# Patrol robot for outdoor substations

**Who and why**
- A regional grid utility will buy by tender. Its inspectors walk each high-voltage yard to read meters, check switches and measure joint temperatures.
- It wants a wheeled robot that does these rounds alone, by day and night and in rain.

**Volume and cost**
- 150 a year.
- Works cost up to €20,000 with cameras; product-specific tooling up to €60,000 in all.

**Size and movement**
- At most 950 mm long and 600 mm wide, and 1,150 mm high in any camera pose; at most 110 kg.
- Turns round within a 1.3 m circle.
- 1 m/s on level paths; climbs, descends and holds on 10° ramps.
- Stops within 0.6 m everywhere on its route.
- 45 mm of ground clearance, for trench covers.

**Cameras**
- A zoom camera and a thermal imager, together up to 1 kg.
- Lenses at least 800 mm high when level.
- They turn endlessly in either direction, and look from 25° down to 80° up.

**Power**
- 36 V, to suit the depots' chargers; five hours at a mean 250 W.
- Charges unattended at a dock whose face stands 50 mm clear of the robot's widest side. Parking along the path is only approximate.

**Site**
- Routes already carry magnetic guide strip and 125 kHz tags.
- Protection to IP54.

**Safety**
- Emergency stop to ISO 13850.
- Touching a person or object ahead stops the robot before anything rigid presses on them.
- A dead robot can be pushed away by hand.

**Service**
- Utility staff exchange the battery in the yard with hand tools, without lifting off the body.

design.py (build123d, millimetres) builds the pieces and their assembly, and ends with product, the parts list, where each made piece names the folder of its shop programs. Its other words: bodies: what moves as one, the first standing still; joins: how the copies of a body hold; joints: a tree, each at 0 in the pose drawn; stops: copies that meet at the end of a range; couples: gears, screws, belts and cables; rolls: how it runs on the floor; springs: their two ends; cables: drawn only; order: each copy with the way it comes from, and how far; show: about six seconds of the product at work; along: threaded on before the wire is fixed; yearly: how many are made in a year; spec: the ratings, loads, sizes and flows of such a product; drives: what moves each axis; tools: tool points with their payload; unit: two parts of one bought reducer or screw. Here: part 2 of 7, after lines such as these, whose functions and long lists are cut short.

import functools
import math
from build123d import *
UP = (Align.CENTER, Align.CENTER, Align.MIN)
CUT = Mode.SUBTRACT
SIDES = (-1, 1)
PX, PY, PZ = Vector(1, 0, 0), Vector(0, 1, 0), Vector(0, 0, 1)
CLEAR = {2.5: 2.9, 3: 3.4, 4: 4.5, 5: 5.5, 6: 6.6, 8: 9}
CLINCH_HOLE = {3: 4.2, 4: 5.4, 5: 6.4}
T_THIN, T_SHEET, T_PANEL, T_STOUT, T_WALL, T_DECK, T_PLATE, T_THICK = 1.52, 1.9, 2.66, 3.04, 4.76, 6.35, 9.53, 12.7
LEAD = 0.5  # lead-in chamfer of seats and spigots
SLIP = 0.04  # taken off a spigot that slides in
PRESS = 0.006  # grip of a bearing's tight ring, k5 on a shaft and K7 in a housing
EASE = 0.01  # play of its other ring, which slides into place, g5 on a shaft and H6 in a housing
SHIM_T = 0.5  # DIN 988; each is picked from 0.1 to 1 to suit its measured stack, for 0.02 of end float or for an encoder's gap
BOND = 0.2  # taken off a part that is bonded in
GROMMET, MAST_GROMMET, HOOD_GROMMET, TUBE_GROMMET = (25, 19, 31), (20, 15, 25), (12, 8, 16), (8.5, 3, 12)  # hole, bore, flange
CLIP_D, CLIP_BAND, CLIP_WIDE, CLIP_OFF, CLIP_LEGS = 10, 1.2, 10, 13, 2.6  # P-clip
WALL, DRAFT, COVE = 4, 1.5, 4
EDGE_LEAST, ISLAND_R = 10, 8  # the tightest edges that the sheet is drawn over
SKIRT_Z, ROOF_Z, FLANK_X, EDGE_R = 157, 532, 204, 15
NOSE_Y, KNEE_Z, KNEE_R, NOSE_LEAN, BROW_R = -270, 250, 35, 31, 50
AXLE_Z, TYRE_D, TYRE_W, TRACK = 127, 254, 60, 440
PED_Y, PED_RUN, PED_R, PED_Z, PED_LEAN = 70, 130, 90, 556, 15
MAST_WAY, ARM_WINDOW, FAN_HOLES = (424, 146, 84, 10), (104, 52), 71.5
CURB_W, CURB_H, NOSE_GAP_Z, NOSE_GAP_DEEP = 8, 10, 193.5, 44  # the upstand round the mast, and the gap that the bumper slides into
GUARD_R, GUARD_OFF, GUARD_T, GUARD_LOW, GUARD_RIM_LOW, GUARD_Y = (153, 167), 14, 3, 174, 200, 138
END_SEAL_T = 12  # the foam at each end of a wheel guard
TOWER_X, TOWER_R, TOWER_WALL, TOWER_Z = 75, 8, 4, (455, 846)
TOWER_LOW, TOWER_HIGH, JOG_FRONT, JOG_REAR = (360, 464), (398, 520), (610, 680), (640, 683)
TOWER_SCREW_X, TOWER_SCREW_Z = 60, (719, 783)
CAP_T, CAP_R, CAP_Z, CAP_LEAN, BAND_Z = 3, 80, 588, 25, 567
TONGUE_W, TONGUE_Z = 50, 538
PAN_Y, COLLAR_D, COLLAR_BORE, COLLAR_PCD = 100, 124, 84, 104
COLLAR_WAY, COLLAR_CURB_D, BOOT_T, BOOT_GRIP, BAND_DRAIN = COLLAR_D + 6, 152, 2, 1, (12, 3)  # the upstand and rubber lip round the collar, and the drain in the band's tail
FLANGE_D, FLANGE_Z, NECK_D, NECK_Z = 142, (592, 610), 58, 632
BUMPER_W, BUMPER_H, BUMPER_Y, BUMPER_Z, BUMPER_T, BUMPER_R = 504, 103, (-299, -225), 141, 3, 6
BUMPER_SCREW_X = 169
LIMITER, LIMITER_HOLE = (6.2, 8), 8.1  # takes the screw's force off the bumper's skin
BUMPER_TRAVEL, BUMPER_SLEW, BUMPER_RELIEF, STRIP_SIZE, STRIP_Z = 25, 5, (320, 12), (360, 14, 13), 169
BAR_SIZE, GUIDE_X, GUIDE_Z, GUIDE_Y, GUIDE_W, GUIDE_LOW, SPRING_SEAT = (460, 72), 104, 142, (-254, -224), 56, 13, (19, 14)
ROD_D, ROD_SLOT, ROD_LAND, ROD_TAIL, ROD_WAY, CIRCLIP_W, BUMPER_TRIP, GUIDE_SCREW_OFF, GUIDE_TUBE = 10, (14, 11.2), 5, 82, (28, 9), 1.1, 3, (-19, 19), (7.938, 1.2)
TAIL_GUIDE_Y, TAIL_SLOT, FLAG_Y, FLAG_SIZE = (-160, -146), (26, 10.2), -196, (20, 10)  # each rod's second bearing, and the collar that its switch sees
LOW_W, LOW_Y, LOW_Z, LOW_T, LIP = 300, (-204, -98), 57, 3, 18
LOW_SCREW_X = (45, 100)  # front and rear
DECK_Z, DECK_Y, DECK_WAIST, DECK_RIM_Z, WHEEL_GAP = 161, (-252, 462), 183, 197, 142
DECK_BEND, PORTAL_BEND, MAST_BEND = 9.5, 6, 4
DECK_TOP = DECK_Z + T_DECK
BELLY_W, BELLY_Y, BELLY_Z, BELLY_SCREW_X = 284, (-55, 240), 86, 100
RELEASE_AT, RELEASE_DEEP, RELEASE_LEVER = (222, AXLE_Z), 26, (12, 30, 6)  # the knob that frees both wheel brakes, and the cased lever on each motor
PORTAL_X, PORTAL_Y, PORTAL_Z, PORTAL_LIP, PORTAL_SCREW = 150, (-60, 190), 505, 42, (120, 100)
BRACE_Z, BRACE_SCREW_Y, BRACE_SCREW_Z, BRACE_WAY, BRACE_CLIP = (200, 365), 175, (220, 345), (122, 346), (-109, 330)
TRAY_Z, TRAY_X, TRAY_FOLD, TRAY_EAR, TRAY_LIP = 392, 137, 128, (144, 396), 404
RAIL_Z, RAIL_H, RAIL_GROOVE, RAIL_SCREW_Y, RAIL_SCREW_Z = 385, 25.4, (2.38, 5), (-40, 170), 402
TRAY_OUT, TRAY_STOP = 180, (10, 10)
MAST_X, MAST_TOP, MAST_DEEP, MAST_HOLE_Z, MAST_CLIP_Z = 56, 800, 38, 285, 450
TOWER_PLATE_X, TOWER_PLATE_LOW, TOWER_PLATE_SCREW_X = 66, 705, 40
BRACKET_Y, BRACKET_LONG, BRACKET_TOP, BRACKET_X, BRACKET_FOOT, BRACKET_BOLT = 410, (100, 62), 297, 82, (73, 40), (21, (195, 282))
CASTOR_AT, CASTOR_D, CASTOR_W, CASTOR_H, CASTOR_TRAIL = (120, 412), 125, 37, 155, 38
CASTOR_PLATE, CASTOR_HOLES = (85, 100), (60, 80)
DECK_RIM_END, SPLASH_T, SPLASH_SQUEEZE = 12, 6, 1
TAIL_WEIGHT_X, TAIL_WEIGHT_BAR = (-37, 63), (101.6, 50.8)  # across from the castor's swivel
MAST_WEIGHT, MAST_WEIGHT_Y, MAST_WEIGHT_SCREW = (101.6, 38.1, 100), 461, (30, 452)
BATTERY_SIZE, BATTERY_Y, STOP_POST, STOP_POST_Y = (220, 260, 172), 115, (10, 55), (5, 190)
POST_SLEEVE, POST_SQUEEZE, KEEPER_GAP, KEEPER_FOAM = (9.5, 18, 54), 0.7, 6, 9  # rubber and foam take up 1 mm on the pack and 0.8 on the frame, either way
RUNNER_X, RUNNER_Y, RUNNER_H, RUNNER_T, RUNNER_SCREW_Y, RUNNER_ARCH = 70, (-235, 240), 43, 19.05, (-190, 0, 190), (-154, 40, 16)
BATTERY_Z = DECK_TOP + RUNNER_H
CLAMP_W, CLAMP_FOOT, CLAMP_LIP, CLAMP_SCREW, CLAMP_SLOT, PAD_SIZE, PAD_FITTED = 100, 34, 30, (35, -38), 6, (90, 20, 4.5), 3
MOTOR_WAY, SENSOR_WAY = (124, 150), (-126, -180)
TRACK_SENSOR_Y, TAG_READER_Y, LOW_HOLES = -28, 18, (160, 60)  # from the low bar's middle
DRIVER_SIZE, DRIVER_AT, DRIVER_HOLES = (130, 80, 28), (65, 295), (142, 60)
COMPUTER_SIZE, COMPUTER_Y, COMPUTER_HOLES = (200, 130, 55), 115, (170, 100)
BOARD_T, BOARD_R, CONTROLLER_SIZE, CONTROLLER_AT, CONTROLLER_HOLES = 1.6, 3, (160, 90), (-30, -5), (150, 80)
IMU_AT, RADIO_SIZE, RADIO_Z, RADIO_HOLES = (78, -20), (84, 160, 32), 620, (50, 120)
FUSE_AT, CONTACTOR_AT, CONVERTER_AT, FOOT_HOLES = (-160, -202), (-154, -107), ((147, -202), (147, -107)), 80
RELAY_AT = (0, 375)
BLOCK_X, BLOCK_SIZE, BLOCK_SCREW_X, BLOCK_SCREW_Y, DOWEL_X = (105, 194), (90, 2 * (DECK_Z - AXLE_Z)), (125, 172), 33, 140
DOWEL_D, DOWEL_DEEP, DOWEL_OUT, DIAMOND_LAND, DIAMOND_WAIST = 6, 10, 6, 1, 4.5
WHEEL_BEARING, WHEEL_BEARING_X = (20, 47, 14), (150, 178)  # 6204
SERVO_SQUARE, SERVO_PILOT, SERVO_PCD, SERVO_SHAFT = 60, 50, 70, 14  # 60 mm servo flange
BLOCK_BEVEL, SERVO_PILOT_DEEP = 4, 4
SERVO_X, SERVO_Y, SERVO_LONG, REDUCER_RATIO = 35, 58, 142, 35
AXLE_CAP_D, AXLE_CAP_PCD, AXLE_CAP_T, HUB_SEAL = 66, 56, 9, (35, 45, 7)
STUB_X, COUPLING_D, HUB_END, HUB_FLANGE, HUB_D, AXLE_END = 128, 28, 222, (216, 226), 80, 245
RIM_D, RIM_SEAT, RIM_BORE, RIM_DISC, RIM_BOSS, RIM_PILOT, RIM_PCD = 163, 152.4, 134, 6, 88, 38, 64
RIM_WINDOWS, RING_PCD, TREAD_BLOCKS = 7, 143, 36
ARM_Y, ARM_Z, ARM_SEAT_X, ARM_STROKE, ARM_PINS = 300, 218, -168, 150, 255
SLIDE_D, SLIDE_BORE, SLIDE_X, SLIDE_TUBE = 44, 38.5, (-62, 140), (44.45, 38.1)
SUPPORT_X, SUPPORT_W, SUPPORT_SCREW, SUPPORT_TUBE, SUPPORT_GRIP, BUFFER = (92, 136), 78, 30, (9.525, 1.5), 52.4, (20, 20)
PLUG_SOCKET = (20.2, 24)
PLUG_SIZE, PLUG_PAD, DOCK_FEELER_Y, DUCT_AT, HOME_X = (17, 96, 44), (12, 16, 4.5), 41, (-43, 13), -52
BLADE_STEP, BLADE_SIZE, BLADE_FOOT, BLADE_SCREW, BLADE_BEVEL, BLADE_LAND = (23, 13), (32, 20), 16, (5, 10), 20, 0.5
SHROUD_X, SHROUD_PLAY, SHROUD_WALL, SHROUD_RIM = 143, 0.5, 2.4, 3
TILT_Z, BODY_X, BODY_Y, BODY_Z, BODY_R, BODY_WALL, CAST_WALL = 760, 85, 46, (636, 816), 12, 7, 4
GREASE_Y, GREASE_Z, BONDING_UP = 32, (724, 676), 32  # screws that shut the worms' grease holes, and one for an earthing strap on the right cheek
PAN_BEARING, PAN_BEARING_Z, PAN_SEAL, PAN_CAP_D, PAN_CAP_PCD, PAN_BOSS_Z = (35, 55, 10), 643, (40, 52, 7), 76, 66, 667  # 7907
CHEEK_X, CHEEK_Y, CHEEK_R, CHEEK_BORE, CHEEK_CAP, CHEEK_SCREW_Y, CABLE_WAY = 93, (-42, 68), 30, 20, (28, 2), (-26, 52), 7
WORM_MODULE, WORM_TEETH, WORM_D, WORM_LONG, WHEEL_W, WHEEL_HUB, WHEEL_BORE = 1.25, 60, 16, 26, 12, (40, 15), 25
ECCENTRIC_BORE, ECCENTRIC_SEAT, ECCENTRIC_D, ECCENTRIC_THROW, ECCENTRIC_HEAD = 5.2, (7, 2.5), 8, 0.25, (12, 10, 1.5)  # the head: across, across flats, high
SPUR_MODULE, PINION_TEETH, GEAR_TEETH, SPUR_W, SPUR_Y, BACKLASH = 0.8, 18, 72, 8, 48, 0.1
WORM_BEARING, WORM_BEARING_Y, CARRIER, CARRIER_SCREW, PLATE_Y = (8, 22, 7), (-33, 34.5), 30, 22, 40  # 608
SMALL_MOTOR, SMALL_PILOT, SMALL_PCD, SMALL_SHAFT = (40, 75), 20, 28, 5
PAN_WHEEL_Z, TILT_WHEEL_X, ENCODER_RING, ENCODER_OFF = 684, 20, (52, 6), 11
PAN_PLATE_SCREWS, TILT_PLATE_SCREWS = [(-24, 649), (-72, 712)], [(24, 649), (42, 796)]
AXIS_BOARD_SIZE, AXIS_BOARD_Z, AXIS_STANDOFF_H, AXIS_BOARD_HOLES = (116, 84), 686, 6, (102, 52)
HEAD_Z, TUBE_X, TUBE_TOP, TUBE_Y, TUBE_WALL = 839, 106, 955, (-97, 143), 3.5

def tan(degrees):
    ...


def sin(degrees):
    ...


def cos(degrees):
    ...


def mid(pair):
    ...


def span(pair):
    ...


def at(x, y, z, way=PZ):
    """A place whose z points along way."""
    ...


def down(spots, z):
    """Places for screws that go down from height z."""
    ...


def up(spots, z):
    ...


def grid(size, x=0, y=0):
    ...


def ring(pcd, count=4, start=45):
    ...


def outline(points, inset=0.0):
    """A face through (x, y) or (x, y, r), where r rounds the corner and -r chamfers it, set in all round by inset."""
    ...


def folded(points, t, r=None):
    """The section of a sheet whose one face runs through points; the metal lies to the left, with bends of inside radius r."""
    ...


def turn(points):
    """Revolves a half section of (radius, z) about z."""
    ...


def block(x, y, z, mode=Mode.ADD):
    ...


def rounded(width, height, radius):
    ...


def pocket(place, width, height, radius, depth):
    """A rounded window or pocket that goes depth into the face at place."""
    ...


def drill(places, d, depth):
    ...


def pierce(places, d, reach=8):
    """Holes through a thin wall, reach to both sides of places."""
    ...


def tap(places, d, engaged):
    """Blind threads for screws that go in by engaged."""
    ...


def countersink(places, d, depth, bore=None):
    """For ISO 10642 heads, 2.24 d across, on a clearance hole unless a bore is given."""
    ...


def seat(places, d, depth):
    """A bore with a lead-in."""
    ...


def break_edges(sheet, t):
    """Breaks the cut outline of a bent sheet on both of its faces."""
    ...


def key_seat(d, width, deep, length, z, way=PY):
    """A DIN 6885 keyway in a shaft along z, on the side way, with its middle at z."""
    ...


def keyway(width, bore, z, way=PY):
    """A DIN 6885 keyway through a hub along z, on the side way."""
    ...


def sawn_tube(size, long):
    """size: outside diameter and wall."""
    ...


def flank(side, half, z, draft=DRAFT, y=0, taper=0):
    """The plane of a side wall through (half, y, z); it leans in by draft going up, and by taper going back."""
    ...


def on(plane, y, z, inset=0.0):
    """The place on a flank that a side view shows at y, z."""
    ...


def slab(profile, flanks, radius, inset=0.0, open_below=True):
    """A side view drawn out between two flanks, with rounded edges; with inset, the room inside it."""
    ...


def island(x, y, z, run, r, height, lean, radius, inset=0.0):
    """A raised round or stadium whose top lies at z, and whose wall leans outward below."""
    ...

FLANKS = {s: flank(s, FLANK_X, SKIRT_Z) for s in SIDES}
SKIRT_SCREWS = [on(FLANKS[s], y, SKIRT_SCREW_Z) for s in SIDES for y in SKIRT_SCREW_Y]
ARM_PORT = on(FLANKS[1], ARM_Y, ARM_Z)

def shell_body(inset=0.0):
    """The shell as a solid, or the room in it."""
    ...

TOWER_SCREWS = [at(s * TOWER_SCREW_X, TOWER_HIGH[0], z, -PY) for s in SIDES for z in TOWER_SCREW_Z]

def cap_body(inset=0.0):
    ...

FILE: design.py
def cap_half(way):
    """The two halves are bonded in a seam on each side of the collar; way 1 is the rear one."""
    with BuildPart() as cap:
        add(cap_body())
        add(cap_body(CAP_T), mode=CUT)
        split(bisect_by=Plane.XY.offset(BAND_Z), keep=Keep.TOP)
        pierce([Pos(0, PAN_Y, CAP_Z)], COLLAR_D + 2)
        split(bisect_by=Plane((0, PAN_Y, 0), z_dir=way * PY), keep=Keep.TOP)
    return cap.part


def make_pedestal_cap():
    return cap_half(-1)


def make_pedestal_tail():
    return cap_half(1)


def seal_body():
    return island(0, PED_Y, BAND_Z + 1, PED_RUN, PED_R + 1, BAND_Z - TONGUE_Z + 3, PED_LEAN, 1.5)


def make_pedestal_seal():
    """The raised rubber band that closes the joint of shell and cap; its tongue is a drip edge over the driving camera."""
    top, half = BAND_Z + 1, TONGUE_W / 2
    skirt = [(-200, PED_Z), (-half, PED_Z), (-half + 8, PED_Z - 3, 10), (-6, TONGUE_Z, 7), (6, TONGUE_Z, 7), (half - 8, PED_Z - 3, 10), (half, PED_Z), (200, PED_Z), (200, top + 1), (-200, top + 1)]
    with BuildPart() as seal:
        add(seal_body())
        add(island(0, PED_Y, PED_Z, PED_RUN, PED_R + 0.5, 30, PED_LEAN, EDGE_LEAST), mode=CUT)
        with BuildSketch(Plane.XY.offset(PED_Z)):
            with Locations((0, PED_Y)):
                SlotCenterToCenter(PED_RUN, 2 * (PED_R - 10), rotation=90)
        extrude(amount=20, both=True, mode=CUT)
        extrude(Plane.XZ * outline(skirt), 300, both=True, mode=Mode.INTERSECT)
        block((-100, 100), (PED_Y, 300), (TONGUE_Z - 5, PED_Z), CUT)
        block((-BAND_DRAIN[0] / 2, BAND_DRAIN[0] / 2), (PED_Y, 300), (PED_Z, PED_Z + BAND_DRAIN[1]), CUT)
    return seal.part


def make_collar_curb():  # keeps what water gets under the cap away from the shell's opening
    with BuildPart() as curb:
        Cylinder(COLLAR_CURB_D / 2, CURB_H, align=UP)
        pierce([(0, 0)], COLLAR_WAY, CURB_H)
    return curb.part


def make_collar_boot():  # bonded on the curb, and stretched over the collar
    with BuildPart() as boot:
        Cylinder(COLLAR_CURB_D / 2, BOOT_T, align=UP)
        pierce([(0, 0)], COLLAR_D - BOOT_GRIP)
    return boot.part


def make_collar_washer():  # foam, squeezed by a third
    with BuildPart() as washer:
        turn([(COLLAR_D / 2 + 0.5, 0), (COLLAR_D / 2 + 6, 0), (COLLAR_D / 2 + 6, 6), (COLLAR_D / 2 + 0.5, 6)])
    return washer.part


BUMPER = Plane((0, BUMPER_Y[1], BUMPER_Z), PX, -PY).location  # its z points ahead, its y up
BUMPER_DEEP = span(BUMPER_Y)
BUMPER_TOP = Plane((0, BUMPER_H / 2, 0), -PX, (0, cos(DRAFT), -sin(DRAFT)))  # parallel to its lower wall


def bumper_body(inset=0.0):
    half, lean = BUMPER_H / 2, BUMPER_DEEP * tan(DRAFT)
    view = [(-half - lean / 4, -BUMPER_DEEP / 4), (lean - half, BUMPER_DEEP, BUMPER_R + 1), (half - lean, BUMPER_DEEP, BUMPER_R + 1), (half + lean / 4, -BUMPER_DEEP / 4)]
    return slab(view, [flank(s, BUMPER_W / 2, 0) for s in SIDES], BUMPER_R, inset)


def bumper_notch():
    """The top wall slides under the nose, with room to slew between the flanks."""
    half, deep = FLANK_X + BUMPER_SLEW, BUMPER_Y[1] - NOSE_Y - 3
    return outline([(-half, -10), (half, -10), (half, deep, EDGE_R), (-half, deep, EDGE_R)])


def bumper_relief():
    """The lower wall passes the low bar."""
    with BuildSketch() as relief:
        with Locations((0, -BUMPER_H / 2)):
            Rectangle(BUMPER_RELIEF[0], 8 * BUMPER_T)
    return relief.sketch


def make_bumper():
    with BuildPart() as bumper:
        add(bumper_body())
        add(bumper_body(BUMPER_T), mode=CUT)
        split(bisect_by=Plane.XY, keep=Keep.TOP)
        extrude(BUMPER_TOP.offset(1) * bumper_notch(), -BUMPER_T - 5, mode=CUT)
        extrude(bumper_relief(), BUMPER_RELIEF[1], mode=CUT)
        pierce([(s * BUMPER_SCREW_X, 0, BUMPER_DEEP) for s in SIDES], LIMITER_HOLE)
    return bumper.part


# ---------------------------------------------------------------- frame

CASTORS = [Location((s * CASTOR_AT[0], CASTOR_AT[1], CASTOR_H), (0, 0, -90)) for s in SIDES]
CASTOR_SPOTS = [p for s in SIDES for p in grid(CASTOR_HOLES, s * CASTOR_AT[0], CASTOR_AT[1])]
BLOCK_SPOTS = [[(s * x, t * BLOCK_SCREW_Y) for s in SIDES for t in SIDES] for x in (*BLOCK_SCREW_X, DOWEL_X)]
BLOCK_DOWELS, DIAMOND_PINS = (down(BLOCK_SPOTS[2][k::2], DECK_Z - DOWEL_DEEP) for k in (0, 1))  # ahead of the axle, and behind it
PORTAL_SPOTS = [(x, 2 * mid(PORTAL_Y) - y) for x, y in BLOCK_SPOTS[1]]
ROOF_SPOTS = [(s * PORTAL_SCREW[0], mid(PORTAL_Y) + k * PORTAL_SCREW[1]) for s in SIDES for k in (-1, 0, 1)]
ROOF_LOW = PORTAL_Z - T_DECK
BELLY_SPOTS, LOW_SPOTS = ([(s * x, y + way * (LIP / 2 + 1)) for s in SIDES for way, x, y in zip(SIDES, xs, ys)] for xs, ys in (([BELLY_SCREW_X] * 2, BELLY_Y), (LOW_SCREW_X, LOW_Y)))
RELEASE = at(BELLY_W / 2, *RELEASE_AT, PX)
MAST_WEIGHT_SPOTS = [(s * MAST_WEIGHT_SCREW[0], MAST_WEIGHT_SCREW[1]) for s in SIDES]
GUIDE_SPOTS = [(s * GUIDE_X + x, mid(y)) for y in (GUIDE_Y, TAIL_GUIDE_Y) for s in SIDES for x in GUIDE_SCREW_OFF]
CLAMP_SPOTS = [(s * CLAMP_SCREW[0], CLAMP_SCREW[1]) for s in SIDES]
POST_SPOTS = [(s * ((BATTERY_SIZE[0] + POST_SLEEVE[1]) / 2 - POST_SQUEEZE), y) for s in SIDES for y in STOP_POST_Y]
BRACKET_SPOTS = grid([2 * v for v in BRACKET_FOOT], 0, BRACKET_Y)
RUNNER_SPOTS = [(s * RUNNER_X, y) for s in SIDES for y in RUNNER_SCREW_Y]
BUMPER_FEELER_SPOTS = [(s * GUIDE_X, FLAG_Y + BUMPER_TRIP) for s in SIDES]
HOME_WAY = (HOME_X + 36, ARM_Y)
DECK_WAYS = [*[(s * MOTOR_WAY[0], MOTOR_WAY[1]) for s in SIDES], SENSOR_WAY, HOME_WAY]
SEAT_SPOTS = [(ARM_SEAT_X, ARM_Y + s * 16) for s in SIDES]
BUFFER_SPOTS = [(mid(SUPPORT_X), ARM_Y + s * SUPPORT_SCREW) for s in SIDES]
UNIT_SPOTS = [(x, y + s * FOOT_HOLES / 2) for x, y in (FUSE_AT, CONTACTOR_AT, *CONVERTER_AT) for s in SIDES] + [(RELAY_AT[0] + s * FOOT_HOLES / 2, RELAY_AT[1]) for s in SIDES]
WALL_IN = PORTAL_X - T_WALL
DRIVERS = [Plane((s * WALL_IN, *DRIVER_AT), PY, -s * PX).location for s in SIDES]
DRIVER_SPOTS = [place * Pos(*p) for place in DRIVERS for p in grid(DRIVER_HOLES)]
RAIL_SCREWS = [at(s * PORTAL_X, y, RAIL_SCREW_Z, s * PX) for s in SIDES for y in RAIL_SCREW_Y]
TRAY_SCREWS = [at(s * (WALL_IN - T_THICK / 2), PORTAL_Y[0] - T_SHEET, RAIL_SCREW_Z, -PY) for s in SIDES]
TRAY_STOP_PLACE = at(WALL_IN - T_THICK, PORTAL_Y[1] - 1 - T_SHEET - TRAY_OUT - TRAY_STOP[0] / 2, RAIL_SCREW_Z, -PX)  # the tray's rear flange meets it
BRACE_SCREWS = [at(s * PORTAL_X, BRACE_SCREW_Y, z, s * PX) for s in SIDES for z in BRACE_SCREW_Z]
BRACE_Y, CLAMP_Y = (BATTERY_Y + s * BATTERY_SIZE[1] / 2 for s in (1, -1))
BRACE_X, BATTERY_TOP = WALL_IN - 0.1, BATTERY_Z + BATTERY_SIZE[2]
LIP_Z, KEEPER_Z = BATTERY_TOP + PAD_FITTED, BATTERY_TOP + KEEPER_GAP
COLLAR_SPOTS = [(x, PAN_Y + y) for x, y in ring(COLLAR_PCD)]
COMPUTER_SPOTS = grid(COMPUTER_HOLES, 0, COMPUTER_Y)
CONTROLLER_SPOTS = grid(CONTROLLER_HOLES, *CONTROLLER_AT)
IMU_HOLES = [(0, s * 14) for s in SIDES]
IMU_SPOTS = [(IMU_AT[0] + x, IMU_AT[1] + y) for x, y in IMU_HOLES]
READER_SPOTS = [(s * x / 2, y) for x, y in zip(LOW_HOLES, (TRACK_SENSOR_Y, TAG_READER_Y)) for s in SIDES]
MAST_Y = TOWER_HIGH[0] + TOWER_WALL + T_DECK
RADIO_SCREWS = [at(x, MAST_Y, z, -PY) for x, z in grid(RADIO_HOLES, 0, RADIO_Z)]
TOWER_PLATE_SCREWS = [at(s * TOWER_PLATE_SCREW_X, MAST_Y + T_STOUT, z, PY) for s in SIDES for z in TOWER_SCREW_Z]
BRACKET_BOLTS = [at(s * (MAST_X + T_WALL), BRACKET_Y + BRACKET_BOLT[0], z, s * PX) for s in SIDES for z in BRACKET_BOLT[1]]
# Each P-clip's z points away from the sheet that carries it, and its x from the screw to the cables.
CLIPS = [Plane((-CLIP_OFF, MAST_Y + T_STOUT, MAST_CLIP_Z), PX, PY).location, Plane((BRACE_CLIP[0] - CLIP_OFF, BRACE_Y + T_STOUT, BRACE_CLIP[1]), PX, PY).location,
         Plane((WALL_IN, mid(PORTAL_Y), BRACE_WAY[1] + CLIP_OFF), -PZ, -PX).location]


def make_deck():
    edge = lambda z: on(FLANKS[1], 0, z, WALL).position.X
    section = folded([(-edge(DECK_RIM_Z), DECK_RIM_Z), (-edge(DECK_Z), DECK_Z), (edge(DECK_Z), DECK_Z), (edge(DECK_RIM_Z), DECK_RIM_Z)], T_DECK, DECK_BEND)
    z = (DECK_Z - 1, DECK_RIM_Z + 1)
    with BuildPart() as deck:
        extrude(Plane.XZ.offset(-DECK_Y[0]) * section, -span(DECK_Y))
        for s in SIDES:
            for y in ((-WHEEL_GAP, WHEEL_GAP), (DECK_Y[0], DECK_Y[0] + 30), (DECK_Y[1] - DECK_RIM_END, DECK_Y[1])):
                block((s * DECK_WAIST, s * FLANK_X), y, z, CUT)
        drop = on(FLANKS[1], ARM_Y, ARM_Z - ARM_WINDOW[1] / 2 + 10, -1)  # lowers the rim under the charging arm
        pocket(drop, ARM_WINDOW[0], 24, 4, WALL + T_DECK + 2)
        top = lambda spots: down(spots, DECK_TOP)
        pierce(top(CASTOR_SPOTS + BLOCK_SPOTS[0] + BLOCK_SPOTS[1] + PORTAL_SPOTS), CLEAR[8])
        pierce(top(SEAT_SPOTS + RUNNER_SPOTS + MAST_WEIGHT_SPOTS), CLEAR[6])
        pierce(top(BLOCK_SPOTS[2]), DOWEL_D)
        pierce(top(BRACKET_SPOTS + BUFFER_SPOTS), 6)
        pierce(top(BELLY_SPOTS + LOW_SPOTS + GUIDE_SPOTS + CLAMP_SPOTS + POST_SPOTS), 5)
        pierce(top(UNIT_SPOTS), 4)
        pierce(top(DECK_WAYS), GROMMET[0])
        pierce(top([(HOME_X, ARM_Y), *BUMPER_FEELER_SPOTS]), 8)
        drill(SKIRT_SCREWS, 5, WALL + T_DECK + 1)
    return deck.part


def hanging_tray(width, ends, low, t, screws):
    """A tray with four walls, hung under the deck by lips at its front and rear."""
    x, y, top = width / 2, span(ends) / 2, DECK_Z - t
    with BuildPart() as tray:
        extrude(Plane.YZ * folded([(-y - LIP, top), (-y, top), (-y, low), (y, low), (y, top), (y + LIP, top)], t), x - 2 * t - 0.5, both=True)
        extrude(Plane.XZ * folded([(-x, top), (-x, low), (x, low), (x, top)], t), y - 2 * t - 0.5, both=True)
        pierce(down([(a, b - mid(ends)) for a, b in screws], DECK_Z), CLEAR[5])
    return tray.part


def belly_sheet(brushed=False):
    with BuildPart() as pan:
        add(hanging_tray(BELLY_W, BELLY_Y, BELLY_Z, T_THIN, BELLY_SPOTS))
        pierce([Pos(0, -mid(BELLY_Y)) * RELEASE], 10.2)
        half = BLOCK_SIZE[0] / 2 + 1
        block((-BELLY_W, BELLY_W), (-half - mid(BELLY_Y), half - mid(BELLY_Y)), (AXLE_Z - BLOCK_SIZE[1] / 2 - 1, DECK_Z), CUT)
        if brushed:
            break_edges(pan, T_THIN)
    return pan.part


def make_belly_pan():
    return belly_sheet(brushed=True)


def make_low_bar():
    """Plastic, so that track sensor and tag reader read through its floor."""
    with BuildPart() as bar:
        add(hanging_tray(LOW_W, LOW_Y, LOW_Z, LOW_T, LOW_SPOTS))
        pierce(down(READER_SPOTS, LOW_Z), CLEAR[4])
        for s in SIDES:  # the bumper's rods pass
            block([s * GUIDE_X + t * ROD_WAY[0] / 2 for t in SIDES], (-span(LOW_Y), 0), (GUIDE_Z - ROD_WAY[1], DECK_Z), CUT)
    return bar.part


def make_portal_wall():
    """The left one; the right one is the same piece turned round."""
    top = ROOF_LOW - T_WALL
    section = folded([(PORTAL_X - PORTAL_LIP, top), (WALL_IN, top), (WALL_IN, DECK_TOP), (DECK_WAIST, DECK_TOP)], T_WALL, PORTAL_BEND)
    with BuildPart() as wall:
        extrude(Plane.XZ.offset(-PORTAL_Y[0]) * section, -span(PORTAL_Y))
        for z, high in ((436, 60), (219, 38)):  # windows for air and cables
            pocket(Plane((PORTAL_X + 1, mid(PORTAL_Y), z), PY, PX).location, 170, high, 12, T_WALL + 2)
        pierce(down(BLOCK_SPOTS[1] + PORTAL_SPOTS, DECK_TOP), CLEAR[8])
        pierce(down(ROOF_SPOTS, ROOF_LOW), CLEAR[6])
        pierce(RAIL_SCREWS + [at(PORTAL_X, y, z, PX) for y in (BRACE_SCREW_Y, 2 * mid(PORTAL_Y) - BRACE_SCREW_Y) for z in BRACE_SCREW_Z], CLEAR[5])
        pierce(DRIVER_SPOTS + CLIPS[2:], 4)
    return wall.part


def make_portal_roof():
    with BuildPart() as roof:
        with BuildSketch(Plane.XY.offset(ROOF_LOW)):
            with Locations((0, mid(PORTAL_Y))):
                RectangleRounded(2 * (WALL_IN - PORTAL_BEND), span(PORTAL_Y), 6)
        extrude(amount=T_DECK)
        pierce(down(ROOF_SPOTS, PORTAL_Z), 6)
        pierce(down(COLLAR_SPOTS, PORTAL_Z), CLEAR[8])
        pierce([Pos(0, PAN_Y, PORTAL_Z)], COLLAR_BORE - 14)
    return roof.part


def make_portal_brace():
    """Keeps the portal square, stops the battery, and takes its rear end under a padded lip."""
    t, front = T_STOUT, BRACE_SCREW_Y - 12
    with BuildPart() as brace:
        extrude(Pos(0, 0, BRACE_Z[0]) * folded([(BRACE_X, front), (BRACE_X, BRACE_Y + t), (-BRACE_X, BRACE_Y + t), (-BRACE_X, front)], t, MAST_BEND), span(BRACE_Z))
        extrude(Plane.YZ * folded([(BRACE_Y - CLAMP_LIP, KEEPER_Z), (BRACE_Y, KEEPER_Z), (BRACE_Y, BRACE_Z[0])], t, MAST_BEND), CLAMP_W / 2, both=True)
        pierce(BRACE_SCREWS, CLINCH_HOLE[5], 10)
        pierce([at(BRACE_WAY[0], BRACE_Y, BRACE_WAY[1], PY)], MAST_GROMMET[0])
        pierce(CLIPS[1:2], CLEAR[4])
    return brace.part


def make_battery_clamp():
    with BuildPart() as clamp:
        extrude(Plane.YZ * folded([(CLAMP_Y - CLAMP_FOOT, DECK_TOP), (CLAMP_Y, DECK_TOP), (CLAMP_Y, LIP_Z), (CLAMP_Y + CLAMP_LIP, LIP_Z)], T_STOUT, MAST_BEND), CLAMP_W / 2, both=True)
        with BuildSketch(Plane.XY.offset(DECK_TOP)):  # slots, so that it is pushed up to whichever pack is fitted
            with Locations(*CLAMP_SPOTS):
                SlotCenterToCenter(CLAMP_SLOT, CLEAR[5], rotation=90)
        extrude(amount=T_STOUT, mode=CUT)
    return clamp.part


def foam_pad(t):  # squeezed by a third
    with BuildPart() as pad:
        extrude(rounded(*PAD_SIZE[:2], 3), t)
    return pad.part


def make_battery_pad():
    return foam_pad(PAD_SIZE[2])


def make_keeper_pad():
    return foam_pad(KEEPER_FOAM)


def make_tray_rail():
    """The left one; the right one is the same piece turned round."""
    inner, floor = WALL_IN - T_THICK, TRAY_Z - T_SHEET
    with BuildPart() as rail:
        block((inner, WALL_IN), PORTAL_Y, (RAIL_Z, RAIL_Z + RAIL_H))
        block((inner, inner + RAIL_GROOVE[1]), PORTAL_Y, (floor, floor + RAIL_GROOVE[0]), CUT)
        pierce(RAIL_SCREWS, 5, T_WALL + T_THICK)
        drill([TRAY_STOP_PLACE], 5, T_THICK)
        tap([at(WALL_IN - T_THICK / 2, y, RAIL_SCREW_Z, way * PY) for way, y in zip(SIDES, PORTAL_Y)], 4, 8.5)
    return rail.part


def make_tray():
    """A drawer that comes out through the hatch; the ears of its front flange are screwed to the rails' ends."""
    t, floor, top, front, rear = T_SHEET, TRAY_Z - T_SHEET, RAIL_Z + RAIL_H, PORTAL_Y[0] - T_SHEET, PORTAL_Y[1] - 1
    with BuildPart() as tray:
        extrude(Plane.YZ * folded([(front, top), (front, floor), (rear, floor), (rear, TRAY_LIP)], t), TRAY_FOLD, both=True)
        block((-TRAY_X, TRAY_X), (PORTAL_Y[0] + 5, PORTAL_Y[1] - 7), (floor, TRAY_Z))
        extrude(Plane.XZ.offset(-front) * outline([(-TRAY_EAR[0], TRAY_EAR[1], 3), (TRAY_EAR[0], TRAY_EAR[1], 3), (TRAY_EAR[0], top, 3), (-TRAY_EAR[0], top, 3)]), -t)
        pierce(TRAY_SCREWS, CLEAR[4], 3)
        pierce(down(CONTROLLER_SPOTS, TRAY_Z), CLINCH_HOLE[3])
        pierce(down(COMPUTER_SPOTS + IMU_SPOTS, TRAY_Z), CLEAR[4])
    return tray.part


def make_mast():
    with BuildPart() as mast:
        channel = folded([(-MAST_X, MAST_Y + MAST_DEEP), (-MAST_X, MAST_Y), (MAST_X, MAST_Y), (MAST_X, MAST_Y + MAST_DEEP)], T_STOUT, MAST_BEND)
        extrude(Pos(0, 0, DECK_TOP) * channel, MAST_TOP - DECK_TOP)
        pierce(BRACKET_BOLTS, CLEAR[6], 10)
        pierce(TOWER_PLATE_SCREWS, CLEAR[5])
        pierce([at(0, MAST_Y, MAST_HOLE_Z, PY)], MAST_GROMMET[0])
        pierce(CLIPS[:1], CLEAR[4])
        countersink(RADIO_SCREWS, 4, T_STOUT)
    return mast.part


def make_mast_bracket():
    """The left one; the right one is the same piece turned round."""
    (foot, top), knee = (v / 2 for v in BRACKET_LONG), BRACKET_BOLT[1][0]
    view = [(-foot, DECK_TOP - 1), (foot, DECK_TOP - 1), (foot, knee, 6), (top, BRACKET_TOP, 6), (-top, BRACKET_TOP, 6), (-foot, knee, 6)]
    with BuildPart() as bracket:
        extrude(Plane.XZ.offset(-BRACKET_Y) * folded([(MAST_X, BRACKET_TOP), (MAST_X, DECK_TOP), (BRACKET_X, DECK_TOP)], T_WALL, PORTAL_BEND), foot, both=True)
        extrude(Plane.YZ * Pos(BRACKET_Y, 0) * outline(view), BRACKET_X + 1, mode=Mode.INTERSECT)
        pierce(down(BRACKET_SPOTS, DECK_TOP), CLEAR[6])
        pierce([at(MAST_X, BRACKET_Y + s * BRACKET_BOLT[0], z, PX) for s in SIDES for z in BRACKET_BOLT[1]], CLEAR[6])
    return bracket.part


def make_tower_plate():
    with BuildPart() as plate:
        extrude(Plane.XZ.offset(-MAST_Y) * Pos(0, mid((TOWER_PLATE_LOW, MAST_TOP))) * rounded(2 * TOWER_PLATE_X, MAST_TOP - TOWER_PLATE_LOW, 4), T_DECK)
        pierce(TOWER_SCREWS + TOWER_PLATE_SCREWS, 5, 12)
    return plate.part


def make_battery_runner():
    """The battery slides on it, level with the hatch's sill; cables cross the deck under its arch."""
    (front, rear), (y, wide, high) = RUNNER_Y, RUNNER_ARCH
    arch = [(y - wide / 2, 0), (y - wide / 2, high, 8), (y + wide / 2, high, 8), (y + wide / 2, 0)]
    with BuildPart() as runner:
        extrude(Plane.YZ * outline([(front, 0), *arch, (rear, 0), (rear, RUNNER_H, 3), (front + 12, RUNNER_H, 20), (front, RUNNER_H - 4, 3)]), RUNNER_T / 2, both=True)
        tap(up([(0, y) for y in RUNNER_SCREW_Y], 0), 6, 19)
    return runner.part


def make_tail_weight():
    """It keeps the castor down when the robot brakes on a slope."""
    long, high = TAIL_WEIGHT_BAR
    with BuildPart() as weight:
        block(TAIL_WEIGHT_X, (-long / 2, long / 2), (0, high))
        pierce(grid(CASTOR_HOLES), CLEAR[8], high)
    return weight.part


def make_mast_weight():
    """It stands at the mouth of the mast's channel, at the deck's very end."""
    with BuildPart() as weight:
        Box(*MAST_WEIGHT, align=UP)
        tap(up([(x, y - MAST_WEIGHT_Y) for x, y in MAST_WEIGHT_SPOTS], 0), 6, 14)
    return weight.part

def make_splash_strip():
    """Shuts the gap between deck and tail against the castors' spray."""
    room = Pos(0, SPLASH_SQUEEZE, -DECK_Z) * section(shell_body(WALL), Plane.XY.offset(DECK_Z))
    with BuildPart() as strip:
        with BuildSketch():
            add(room)
            split(bisect_by=Plane.XZ.offset(DECK_RIM_END - DECK_Y[1]), keep=Keep.BOTTOM)
            Rectangle(2 * DECK_WAIST, 2 * DECK_Y[1], mode=CUT)
        extrude(amount=SPLASH_T)
    return strip.part


def make_guard_seal():
    """Shuts the corner between a wheel guard's end and the deck's rim against the tyre's spray."""
    skirt = round(on(FLANKS[1], 0, DECK_RIM_Z, WALL).position.X)
    inner, rim = DECK_WAIST - SPLASH_SQUEEZE, round(skirt - T_DECK) + SPLASH_SQUEEZE
    low, ledge, top = DECK_TOP - SPLASH_SQUEEZE, DECK_RIM_Z - SPLASH_SQUEEZE, GUARD_RIM_LOW + SPLASH_SQUEEZE
    with BuildPart() as foam:
        extrude(outline([(inner, low), (rim, low, DECK_BEND), (rim, ledge), (skirt, ledge), (skirt, top), (inner, top)]), END_SEAL_T / 2, both=True)
    return foam.part


def make_castor_pad():
    with BuildPart() as pad:
        with BuildSketch():
            RectangleRounded(CASTOR_PLATE[1], CASTOR_PLATE[0], 7)
        extrude(amount=DECK_Z - CASTOR_H)
        pierce(grid(CASTOR_HOLES[::-1]), CLEAR[8])
    return pad.part


def make_collar():
    high, r = FLANGE_Z[0] - PORTAL_Z, COLLAR_BORE / 2
    with BuildPart() as collar:
        turn([(r, 0, -1), (COLLAR_D / 2, 0, -1), (COLLAR_D / 2, high, -1), (r, high, -1)])
        tap(down(ring(COLLAR_PCD), high) + up(ring(COLLAR_PCD), 0), 8, 16)
    return collar.part


# ---------------------------------------------------------------- bumper guides

BAR_Y = BUMPER_Y[0] + BUMPER_T
ROD_START = BAR_Y + T_DECK
ROD_CLIP = GUIDE_Y[1] - ROD_START


def make_bumper_bar():
    with BuildPart() as bar:
        with BuildSketch():
            RectangleRounded(*BAR_SIZE, 5)
        extrude(amount=-T_DECK)
        pierce([(s * BUMPER_SCREW_X, 0) for s in SIDES], 6)
        countersink([(s * GUIDE_X, GUIDE_Z - BUMPER_Z) for s in SIDES], 5, T_DECK)
    return bar.part


def make_bumper_strip():
    """At the end of the stroke it lands on the deck's front edge, over the whole width."""
    with BuildPart() as strip:
        with BuildSketch():
            RectangleRounded(*STRIP_SIZE[:2], 3)
        extrude(amount=STRIP_SIZE[2])
    return strip.part


def make_bumper_rod():
    """It runs in two guides, whose far edges lie 94 apart, so that it slides wherever the bumper's face is pushed."""
    r, end = ROD_D / 2 - 0.05, ROD_CLIP + ROD_TAIL
    with BuildPart() as rod:
        turn([(0, 0), (r, 0, -0.3), (r, ROD_CLIP), (4, ROD_CLIP), (4, ROD_CLIP + CIRCLIP_W), (r, ROD_CLIP + CIRCLIP_W), (r, end, -LEAD), (0, end)])
        tap(up([(0, 0)], 0), 5, 10)
    return rod.part


def rod_slot(width, height=ROD_D):
    with BuildSketch() as slot:
        SlotOverall(width, height)
    return slot.sketch


def make_bumper_guide():
    """Built with the rod's axis along y through the origin."""
    top = DECK_Z - GUIDE_Z
    with BuildPart() as guide:
        block((-GUIDE_W / 2, GUIDE_W / 2), (0, span(GUIDE_Y)), (-GUIDE_LOW, top))
        extrude(Plane.XZ * rod_slot(ROD_SLOT[1]), -span(GUIDE_Y), mode=CUT)
        extrude(Plane.XZ * rod_slot(ROD_SLOT[0]), ROD_LAND - span(GUIDE_Y), mode=CUT)  # only a short land guides sideways, so that the bumper can slew when one corner is hit
        drill([at(0, 0, 0, -PY)], *SPRING_SEAT)
        pierce([(x, span(GUIDE_Y) / 2) for x in GUIDE_SCREW_OFF], 8.1, top)
    return guide.part


def make_tail_guide():
    """Holds the rod's tail against pitching, and leaves it free sideways."""
    top, long = DECK_Z - GUIDE_Z, span(TAIL_GUIDE_Y)
    with BuildPart() as guide:
        block((-GUIDE_W / 2, GUIDE_W / 2), (0, long), (-GUIDE_LOW, top))
        extrude(Plane.XZ * rod_slot(*TAIL_SLOT), -long, mode=CUT)
        pierce([(x, long / 2) for x in GUIDE_SCREW_OFF], 8.1, top)
    return guide.part


def make_guide_sleeve():  # takes the screw's force off the acetal
    return sawn_tube(GUIDE_TUBE, DECK_Z - GUIDE_Z + GUIDE_LOW)


# ---------------------------------------------------------------- drive units, built along z

AXLES = [Plane((0, 0, AXLE_Z), s * PY, s * PX).location for s in SIDES]  # z outward, y up
SERVOS = [Plane((s * SERVO_X, SERVO_Y, AXLE_Z), s * PX, PY).location for s in SIDES]
RIM_X = (TRACK - TYRE_W) / 2
DISC_Z = HUB_FLANGE[1] - RIM_X
BLOCK_TOPS = [[Location((t * BLOCK_SCREW_Y, BLOCK_SIZE[1] / 2, x - BLOCK_X[0]), (-90, 0, 0)) for t in SIDES] for x in (*BLOCK_SCREW_X, DOWEL_X)]


def make_axle_block():
    long, (width, high) = span(BLOCK_X), BLOCK_SIZE
    with BuildPart() as housing:
        extrude(outline([(-width / 2, -high / 2, -BLOCK_BEVEL), (width / 2, -high / 2, -BLOCK_BEVEL), (width / 2, high / 2), (-width / 2, high / 2)]), long)
        drill([(0, 0, long)], WHEEL_BEARING[1] - 7, long)
        seat([(0, 0, long)], WHEEL_BEARING[1] + EASE, BLOCK_X[1] - WHEEL_BEARING_X[0])
        seat(up([(0, 0)], 0), SERVO_PILOT, SERVO_PILOT_DEEP)
        tap(down(ring(AXLE_CAP_PCD), long), 4, 9)
        tap(up(ring(SERVO_PCD), 0), 5, 10)
        tap(BLOCK_TOPS[0] + BLOCK_TOPS[1], 8, 14)
        drill(BLOCK_TOPS[2], DOWEL_D, DOWEL_DEEP)
    return housing.part


def make_axle_cap():
    spigot, r = BLOCK_X[1] - WHEEL_BEARING_X[1] - WHEEL_BEARING[2] - SHIM_T, WHEEL_BEARING[1] / 2 - SLIP / 2
    bore, floor = r - 3.5, AXLE_CAP_T - HUB_SEAL[2]
    with BuildPart() as cap:
        turn([(bore, -spigot), (r, -spigot, -LEAD), (r, 0), (AXLE_CAP_D / 2, 0), (AXLE_CAP_D / 2, AXLE_CAP_T, -LEAD), (HUB_SEAL[1] / 2, AXLE_CAP_T, -LEAD), (HUB_SEAL[1] / 2, floor), (bore, floor)])
        pierce(ring(AXLE_CAP_PCD), CLEAR[4], AXLE_CAP_T)
    return cap.part


AXLE_KEYS = ((SERVO_SHAFT, 5, 3, 20, mid((STUB_X, WHEEL_BEARING_X[0]))), (WHEEL_BEARING[0], 6, 3.5, 20, HUB_END - 14))


def axle_blank(stock=0.0):
    """stock lies on the seats of bearings and hub, for grinding."""
    stub, r, (first, second) = SERVO_SHAFT / 2 - SLIP / 4, WHEEL_BEARING[0] / 2, WHEEL_BEARING_X
    hub, tight, easy = second + WHEEL_BEARING[2], r + PRESS / 2 + stock, r - SLIP / 4 + stock
    with BuildPart() as axle:
        turn([(0, STUB_X), (stub, STUB_X, -LEAD), (stub, first), (tight, first, -LEAD - stock), (tight, first + WHEEL_BEARING[2]), (r + 3, first + WHEEL_BEARING[2]), (r + 3, second), (tight, second), (tight, hub),
              (easy, hub), (easy, HUB_END - 1, -LEAD - stock), (4.7, HUB_END - 1), (4.7, HUB_END + 2), (6, HUB_END + 2), (6, AXLE_END, -1.2), (0, AXLE_END)])
    return axle.part


def make_axle():
    with BuildPart() as axle:
        add(axle_blank())
        for key in AXLE_KEYS:
            key_seat(*key)
    return axle.part


COUPLING_X = BLOCK_X[0] + 4


def make_coupling():
    long = WHEEL_BEARING_X[0] - COUPLING_X
    with BuildPart() as coupling:
        turn([(SERVO_SHAFT / 2, 0, -LEAD), (COUPLING_D / 2, 0, -LEAD), (COUPLING_D / 2, long, -LEAD), (SERVO_SHAFT / 2, long, -LEAD)])
        keyway(5, SERVO_SHAFT, (0, long))
        drill([at(0, COUPLING_D / 2, AXLE_KEYS[0][4] - COUPLING_X, PY)], 4, 6)
    return coupling.part


def make_hub():
    start, r, pilot = WHEEL_BEARING_X[1] + WHEEL_BEARING[2], WHEEL_BEARING[0] / 2, RIM_PILOT / 2 - SLIP
    with BuildPart() as hub:
        turn([(r, start, -LEAD), (r + 4, start), (HUB_SEAL[0] / 2, start + 1.5), (HUB_SEAL[0] / 2, HUB_FLANGE[0] - 9), (20, HUB_FLANGE[0] - 9, -1), (20, HUB_FLANGE[0]),
              (HUB_D / 2, HUB_FLANGE[0], -LEAD), (HUB_D / 2, HUB_FLANGE[1], -LEAD),
              (pilot, HUB_FLANGE[1]), (pilot, HUB_FLANGE[1] + 5, -LEAD), (15.5, HUB_FLANGE[1] + 5), (15.5, HUB_END), (r, HUB_END, -LEAD)])
        keyway(6, 2 * r, (start, HUB_END))
        drill(down(ring(RIM_PCD, start=0), HUB_FLANGE[1]), 6, span(HUB_FLANGE))
    return hub.part


def rim_blank():
    dish, face = RIM_BORE / 2 - 2, DISC_Z + 2 * RIM_DISC
    with BuildPart() as rim:
        turn([(RIM_BORE / 2, T_STOUT, -LEAD), (RIM_SEAT / 2, T_STOUT, -1), (RIM_SEAT / 2, TYRE_W - 5), (RIM_D / 2, TYRE_W - 5), (RIM_D / 2, TYRE_W, 2), (dish + 10, TYRE_W, 2), (dish, face),
              (RIM_PILOT / 2, face, -1), (RIM_PILOT / 2, DISC_Z, -LEAD), (RIM_BORE / 2, DISC_Z)])
    return rim.part


def rim_windows():
    window = outline([(RIM_BOSS / 2 + 1, 0, 3.3), (RIM_BORE / 2 - 5, -16, 3.3), (RIM_BORE / 2 - 5, 16, 3.3)])
    return [Location((0, 0, DISC_Z), (0, 0, 90 + k * 360 / RIM_WINDOWS)) * window for k in range(RIM_WINDOWS)]


def make_rim():
    face = DISC_Z + 2 * RIM_DISC
    with BuildPart() as rim:
        add(rim_blank())
        with BuildSketch(Plane.XY.offset(face)):
            Circle(RIM_BORE / 2 - 2)
            Circle(RIM_BOSS / 2, mode=CUT)
        extrude(amount=-RIM_DISC, mode=CUT)
        extrude(rim_windows(), RIM_DISC, mode=CUT)
        drill(down(ring(RIM_PCD, start=0), face), CLEAR[6], 2 * RIM_DISC)
        tap(up(ring(RING_PCD, 6, 0), T_STOUT), 4, 9)
    return rim.part


def make_rim_ring():  # the inner flange, which comes off to mount the solid tyre
    with BuildPart() as flange:
        turn([(RIM_BORE / 2 - 3, 0), (RIM_D / 2, 0), (RIM_D / 2, T_STOUT), (RIM_BORE / 2 - 3, T_STOUT)])
        pierce(ring(RING_PCD, 6, 0), CLEAR[4])
    return flange.part


# ---------------------------------------------------------------- charging arm

ARM = Plane((0, ARM_Y, ARM_Z), PY, PX).location  # z along the stroke, y up
ARM_PIN_X = ARM_SEAT_X + ARM_PINS
SUPPORT_LOW = ARM_Z - DECK_TOP - BUFFER[1]
SUPPORT_SEAT = SUPPORT_GRIP - SUPPORT_LOW
ARM_KEY_X, ARM_KEY_LONG, ARM_KEY_DEEP = mid(SUPPORT_X), 25, 1.4
ARM_KEYWAY = (SLIDE_D, 6.2, ARM_KEY_DEEP + 0.1, ARM_KEY_LONG + ARM_STROKE + 0.2, ARM_KEY_X - ARM_STROKE / 2)
PLUG_START, PLUG_FACE = ARM_PIN_X - 12, SLIDE_X[1] + PLUG_SIZE[0]
# The blades lie flat, each at a height of its own, so that they find the dock's long clips wherever the robot stops along its path.
BLADES = [Plane((k * BLADE_STEP[0], k * BLADE_STEP[1], PLUG_FACE), PZ, -PY if k > 0 else PY).location for k in (-1, 0, 1)]
BLADE_HOLES = [at(T_STOUT, s * BLADE_SCREW[0], BLADE_SCREW[1], PX) for s in SIDES]
BLADE_SCREWS = [blade * hole for blade in BLADES for hole in BLADE_HOLES]
DOCK_SPOTS, PAD_FACE = [(s * DOCK_FEELER_Y, 0) for s in SIDES], PLUG_FACE + PLUG_PAD[2]
GRIP_HOLE = at(DUCT_AT[0], PLUG_SIZE[2] / 2, PLUG_FACE - PLUG_SIZE[0] / 2, PY)
GRIP_DEEP = PLUG_SIZE[2] / 2 - DUCT_AT[1]


def make_arm_seat():
    high = ARM_Z - 10 - DECK_TOP
    with BuildPart() as post:
        block((-12, 12), (-25, 25), (0, high))
        tap([(0, 0, high)], 6, 15)
        tap(up([(0, y - ARM_Y) for _, y in SEAT_SPOTS], 0), 6, 14)
    return post.part


def arm_tube_blank():
    r = SLIDE_D / 2 - 0.1
    with BuildPart() as tube:
        turn([(SLIDE_TUBE[1] / 2, SLIDE_X[0]), (r, SLIDE_X[0], -LEAD), (r, SLIDE_X[1], -LEAD), (SLIDE_BORE / 2, SLIDE_X[1], -LEAD), (SLIDE_BORE / 2, PLUG_START - 2), (SLIDE_TUBE[1] / 2, PLUG_START - 2.2)])
    return tube.part


def make_arm_tube():
    with BuildPart() as tube:
        add(arm_tube_blank())
        key_seat(*ARM_KEYWAY)
        pierce([at(0, 0, ARM_PIN_X, PX)], 6, SLIDE_D)
    return tube.part


def support_half(high):
    with BuildPart() as half:
        block((-SUPPORT_W / 2, SUPPORT_W / 2), (-span(SUPPORT_X) / 2, span(SUPPORT_X) / 2), (0, high))
        pierce([at(0, 0, 0, PY)], SLIDE_D, span(SUPPORT_X))
        pierce([(s * SUPPORT_SCREW, 0) for s in SIDES], 9.6, high)
    return half.part


def make_arm_saddle():
    return support_half(SUPPORT_LOW)


def make_arm_clamp():
    with BuildPart() as clamp:
        add(support_half(SUPPORT_LOW))
        with BuildSketch():
            SlotOverall(ARM_KEY_LONG, 6, rotation=90)
        extrude(amount=SLIDE_D / 2 - ARM_KEY_DEEP + 6, mode=CUT)
        drill([(s * SUPPORT_SCREW, 0, SUPPORT_LOW) for s in SIDES], 13, SUPPORT_LOW - SUPPORT_SEAT)
    return clamp.part


def make_support_sleeve():  # takes the screw's force off the acetal
    return sawn_tube(SUPPORT_TUBE, SUPPORT_GRIP)


def make_arm_plug():
    _, width, high = PLUG_SIZE
    with BuildPart() as plug:
        turn([(0, PLUG_START), (SLIDE_BORE / 2 - SLIP, PLUG_START, -LEAD), (SLIDE_BORE / 2 - SLIP, SLIDE_X[1]), (0, SLIDE_X[1])])
        extrude(Pos(0, 0, SLIDE_X[1]) * rounded(width, high, 5), PLUG_SIZE[0])
        extrude([Pos(*p, PLUG_FACE) * rounded(*PLUG_PAD[:2], 2) for p in DOCK_SPOTS], PLUG_PAD[2])  # the dock stops on these, half a millimetre from the switches
        seat(up([(0, 0)], PLUG_START), *PLUG_SOCKET)
        pierce([at(0, 0, ARM_PIN_X, PX)], 6, SLIDE_D)
        tap([p * Pos(0, 0, -T_STOUT) for p in BLADE_SCREWS], 3, 9)
        drill(down(DOCK_SPOTS, PAD_FACE), 8, PAD_FACE - SLIDE_X[1])
        drill(down([DUCT_AT], PLUG_FACE), 6.5, PLUG_SIZE[0])
        drill([GRIP_HOLE], 4, GRIP_DEEP)
    return plug.part


def blade_blank():
    """Its tongue points along x."""
    reach, wide = BLADE_SIZE
    with BuildPart() as blade:
        extrude(Plane.XZ * folded([(0, BLADE_FOOT), (0, -T_STOUT / 2), (reach, -T_STOUT / 2)], T_STOUT), wide / 2, both=True)
        chamfer(blade.edges().filter_by(Axis.Z).group_by(Axis.X)[-1], 3)
        countersink(BLADE_HOLES, 3, T_STOUT)
    return blade.part


def make_blade():
    """Bevelled on both faces, so that it finds its clip."""
    (reach, wide), half, land = BLADE_SIZE, T_STOUT / 2, BLADE_LAND / 2
    with BuildPart() as blade:
        add(blade_blank())
        for s in SIDES:
            extrude(Plane.XZ * outline([(reach, s * land), (reach, s * half), (reach - (half - land) / tan(BLADE_BEVEL), s * half)]), wide, both=True, mode=CUT)
    return blade.part


def make_arm_shroud():
    """Snaps into the flank. The parked plug shuts its throat, and the blades lie in a recess that drains outward."""
    _, width, high = PLUG_SIZE
    skin = (ARM_WINDOW[0] - width) / 2 - BOND
    across = lambda x, grow: ARM_PORT.inverse() * ARM * Pos(0, 0, x) * rounded(width + 2 * grow, high + 2 * grow, 5 + grow)
    with BuildPart() as shroud:
        extrude(across(SHROUD_X, skin), FLANK_X - SHROUD_X)
        split(bisect_by=Plane.XY, keep=Keep.BOTTOM)
        extrude(rounded(ARM_WINDOW[0] + 2 * SHROUD_RIM, ARM_WINDOW[1] + 2 * SHROUD_RIM, 10), SHROUD_WALL)
        for s in SIDES:
            edge = ARM_WINDOW[1] / 2
            extrude(Plane.YZ * outline([(s * (edge - 1), -WALL - 0.1), (s * (edge + 0.5), -WALL - 0.1), (s * (edge - 1), -WALL - 6)]), 15, both=True)
        loft([across(SHROUD_X - 1, SHROUD_PLAY), across(PLUG_FACE, SHROUD_PLAY), across(FLANK_X + 4, skin - SHROUD_WALL + 0.4)], ruled=True, mode=CUT)
    return shroud.part


# ---------------------------------------------------------------- pan-tilt unit

PAN = Pos(0, PAN_Y, 0)
TILTS = [Plane((0, 0, TILT_Z), s * PY, s * PX).location for s in SIDES]  # z outward, y up
WORM_LEAD = math.degrees(math.asin(WORM_MODULE / WORM_D))
WORM_PITCH = math.pi * WORM_MODULE / cos(WORM_LEAD)
WORM_OFF = WORM_TEETH * WORM_PITCH / math.pi / 2 + WORM_D / 2
SPUR_OFF = SPUR_MODULE * (PINION_TEETH + GEAR_TEETH) / 2
WHEEL_LONG = WHEEL_W / 2 + WHEEL_HUB[1]
# Each worm's z points to the rear and its x at the wheel; each wheel's z points away from its hub, and its y to the key.
PAN_WORM, TILT_WORM = Plane((-WORM_OFF, 0, PAN_WHEEL_Z), PX, PY).location, Plane((TILT_WHEEL_X, 0, TILT_Z - WORM_OFF), PZ, PY).location
PAN_MOTOR, TILT_MOTOR = PAN_WORM * Pos(0, -SPUR_OFF), TILT_WORM * Pos(0, SPUR_OFF)
PAN_WHEEL, TILT_WHEEL = Pos(0, 0, PAN_WHEEL_Z), Plane((TILT_WHEEL_X, 0, TILT_Z), PZ, -PX).location
PAN_READER, TILT_READER = Plane((0, PLATE_Y, PAN_WHEEL_Z - ENCODER_OFF), PX, PY).location, Plane((TILT_WHEEL_X + ENCODER_OFF, PLATE_Y, TILT_Z), PZ, PY).location
PLATE_BACK = PLATE_Y + T_DECK
PAN_CAP_Z = PAN_BEARING_Z - PAN_SEAL[2] - 1
CRADLE_Z = HEAD_Z - T_PLATE
CHEEK_SCREWS = [at(s * (CHEEK_X + T_THICK), y, CRADLE_Z + T_PLATE / 2, s * PX) for s in SIDES for y in CHEEK_SCREW_Y]


def on_plate(worm, motor, reader):
    """The places of a gear plate's screws: carrier, motor, reader."""
    return ([worm * Pos(*p, PLATE_BACK) for p in grid((CARRIER_SCREW, CARRIER_SCREW))], [motor * Pos(*p, PLATE_BACK) for p in ring(SMALL_PCD)],
            [reader * Pos(s * 5, 0, T_DECK) for s in SIDES])


PLATE_PLACES = [on_plate(PAN_WORM, PAN_MOTOR, PAN_READER), on_plate(TILT_WORM, TILT_MOTOR, TILT_READER)]
# Each eccentric's throw lies along its x, square to the way in which the worm is set.
PLATE_MOUNTS = [Plane((x, PLATE_Y, z), way, PY).location for spots, way in ((PAN_PLATE_SCREWS, PZ), (TILT_PLATE_SCREWS, PX)) for x, z in spots]
PLATE_EYES = [place * Pos(ECCENTRIC_THROW, 0) for place in PLATE_MOUNTS]
PAN_CAP_SPOTS, PAN_BOSS_R = ring(PAN_CAP_PCD, start=0), PAN_CAP_D / 2 + 1
HOUSING_SIDES = {s: flank(s, BODY_X, TILT_Z, 0, BODY_Y, DRAFT) for s in SIDES}  # of the rear half
GREASE_HOLES = [on(HOUSING_SIDES[s], GREASE_Y, z) for s, heights in zip(SIDES, (GREASE_Z, GREASE_Z[:1])) for z in heights]
BONDING = Pos(0, BONDING_UP, T_THICK)
BOARD_PLATE = Plane.XZ.offset(BODY_Y).location  # on the housing's front joint face: z ahead, y up
AXIS_BOARD_SPOTS = grid(AXIS_BOARD_HOLES, 0, AXIS_BOARD_Z)
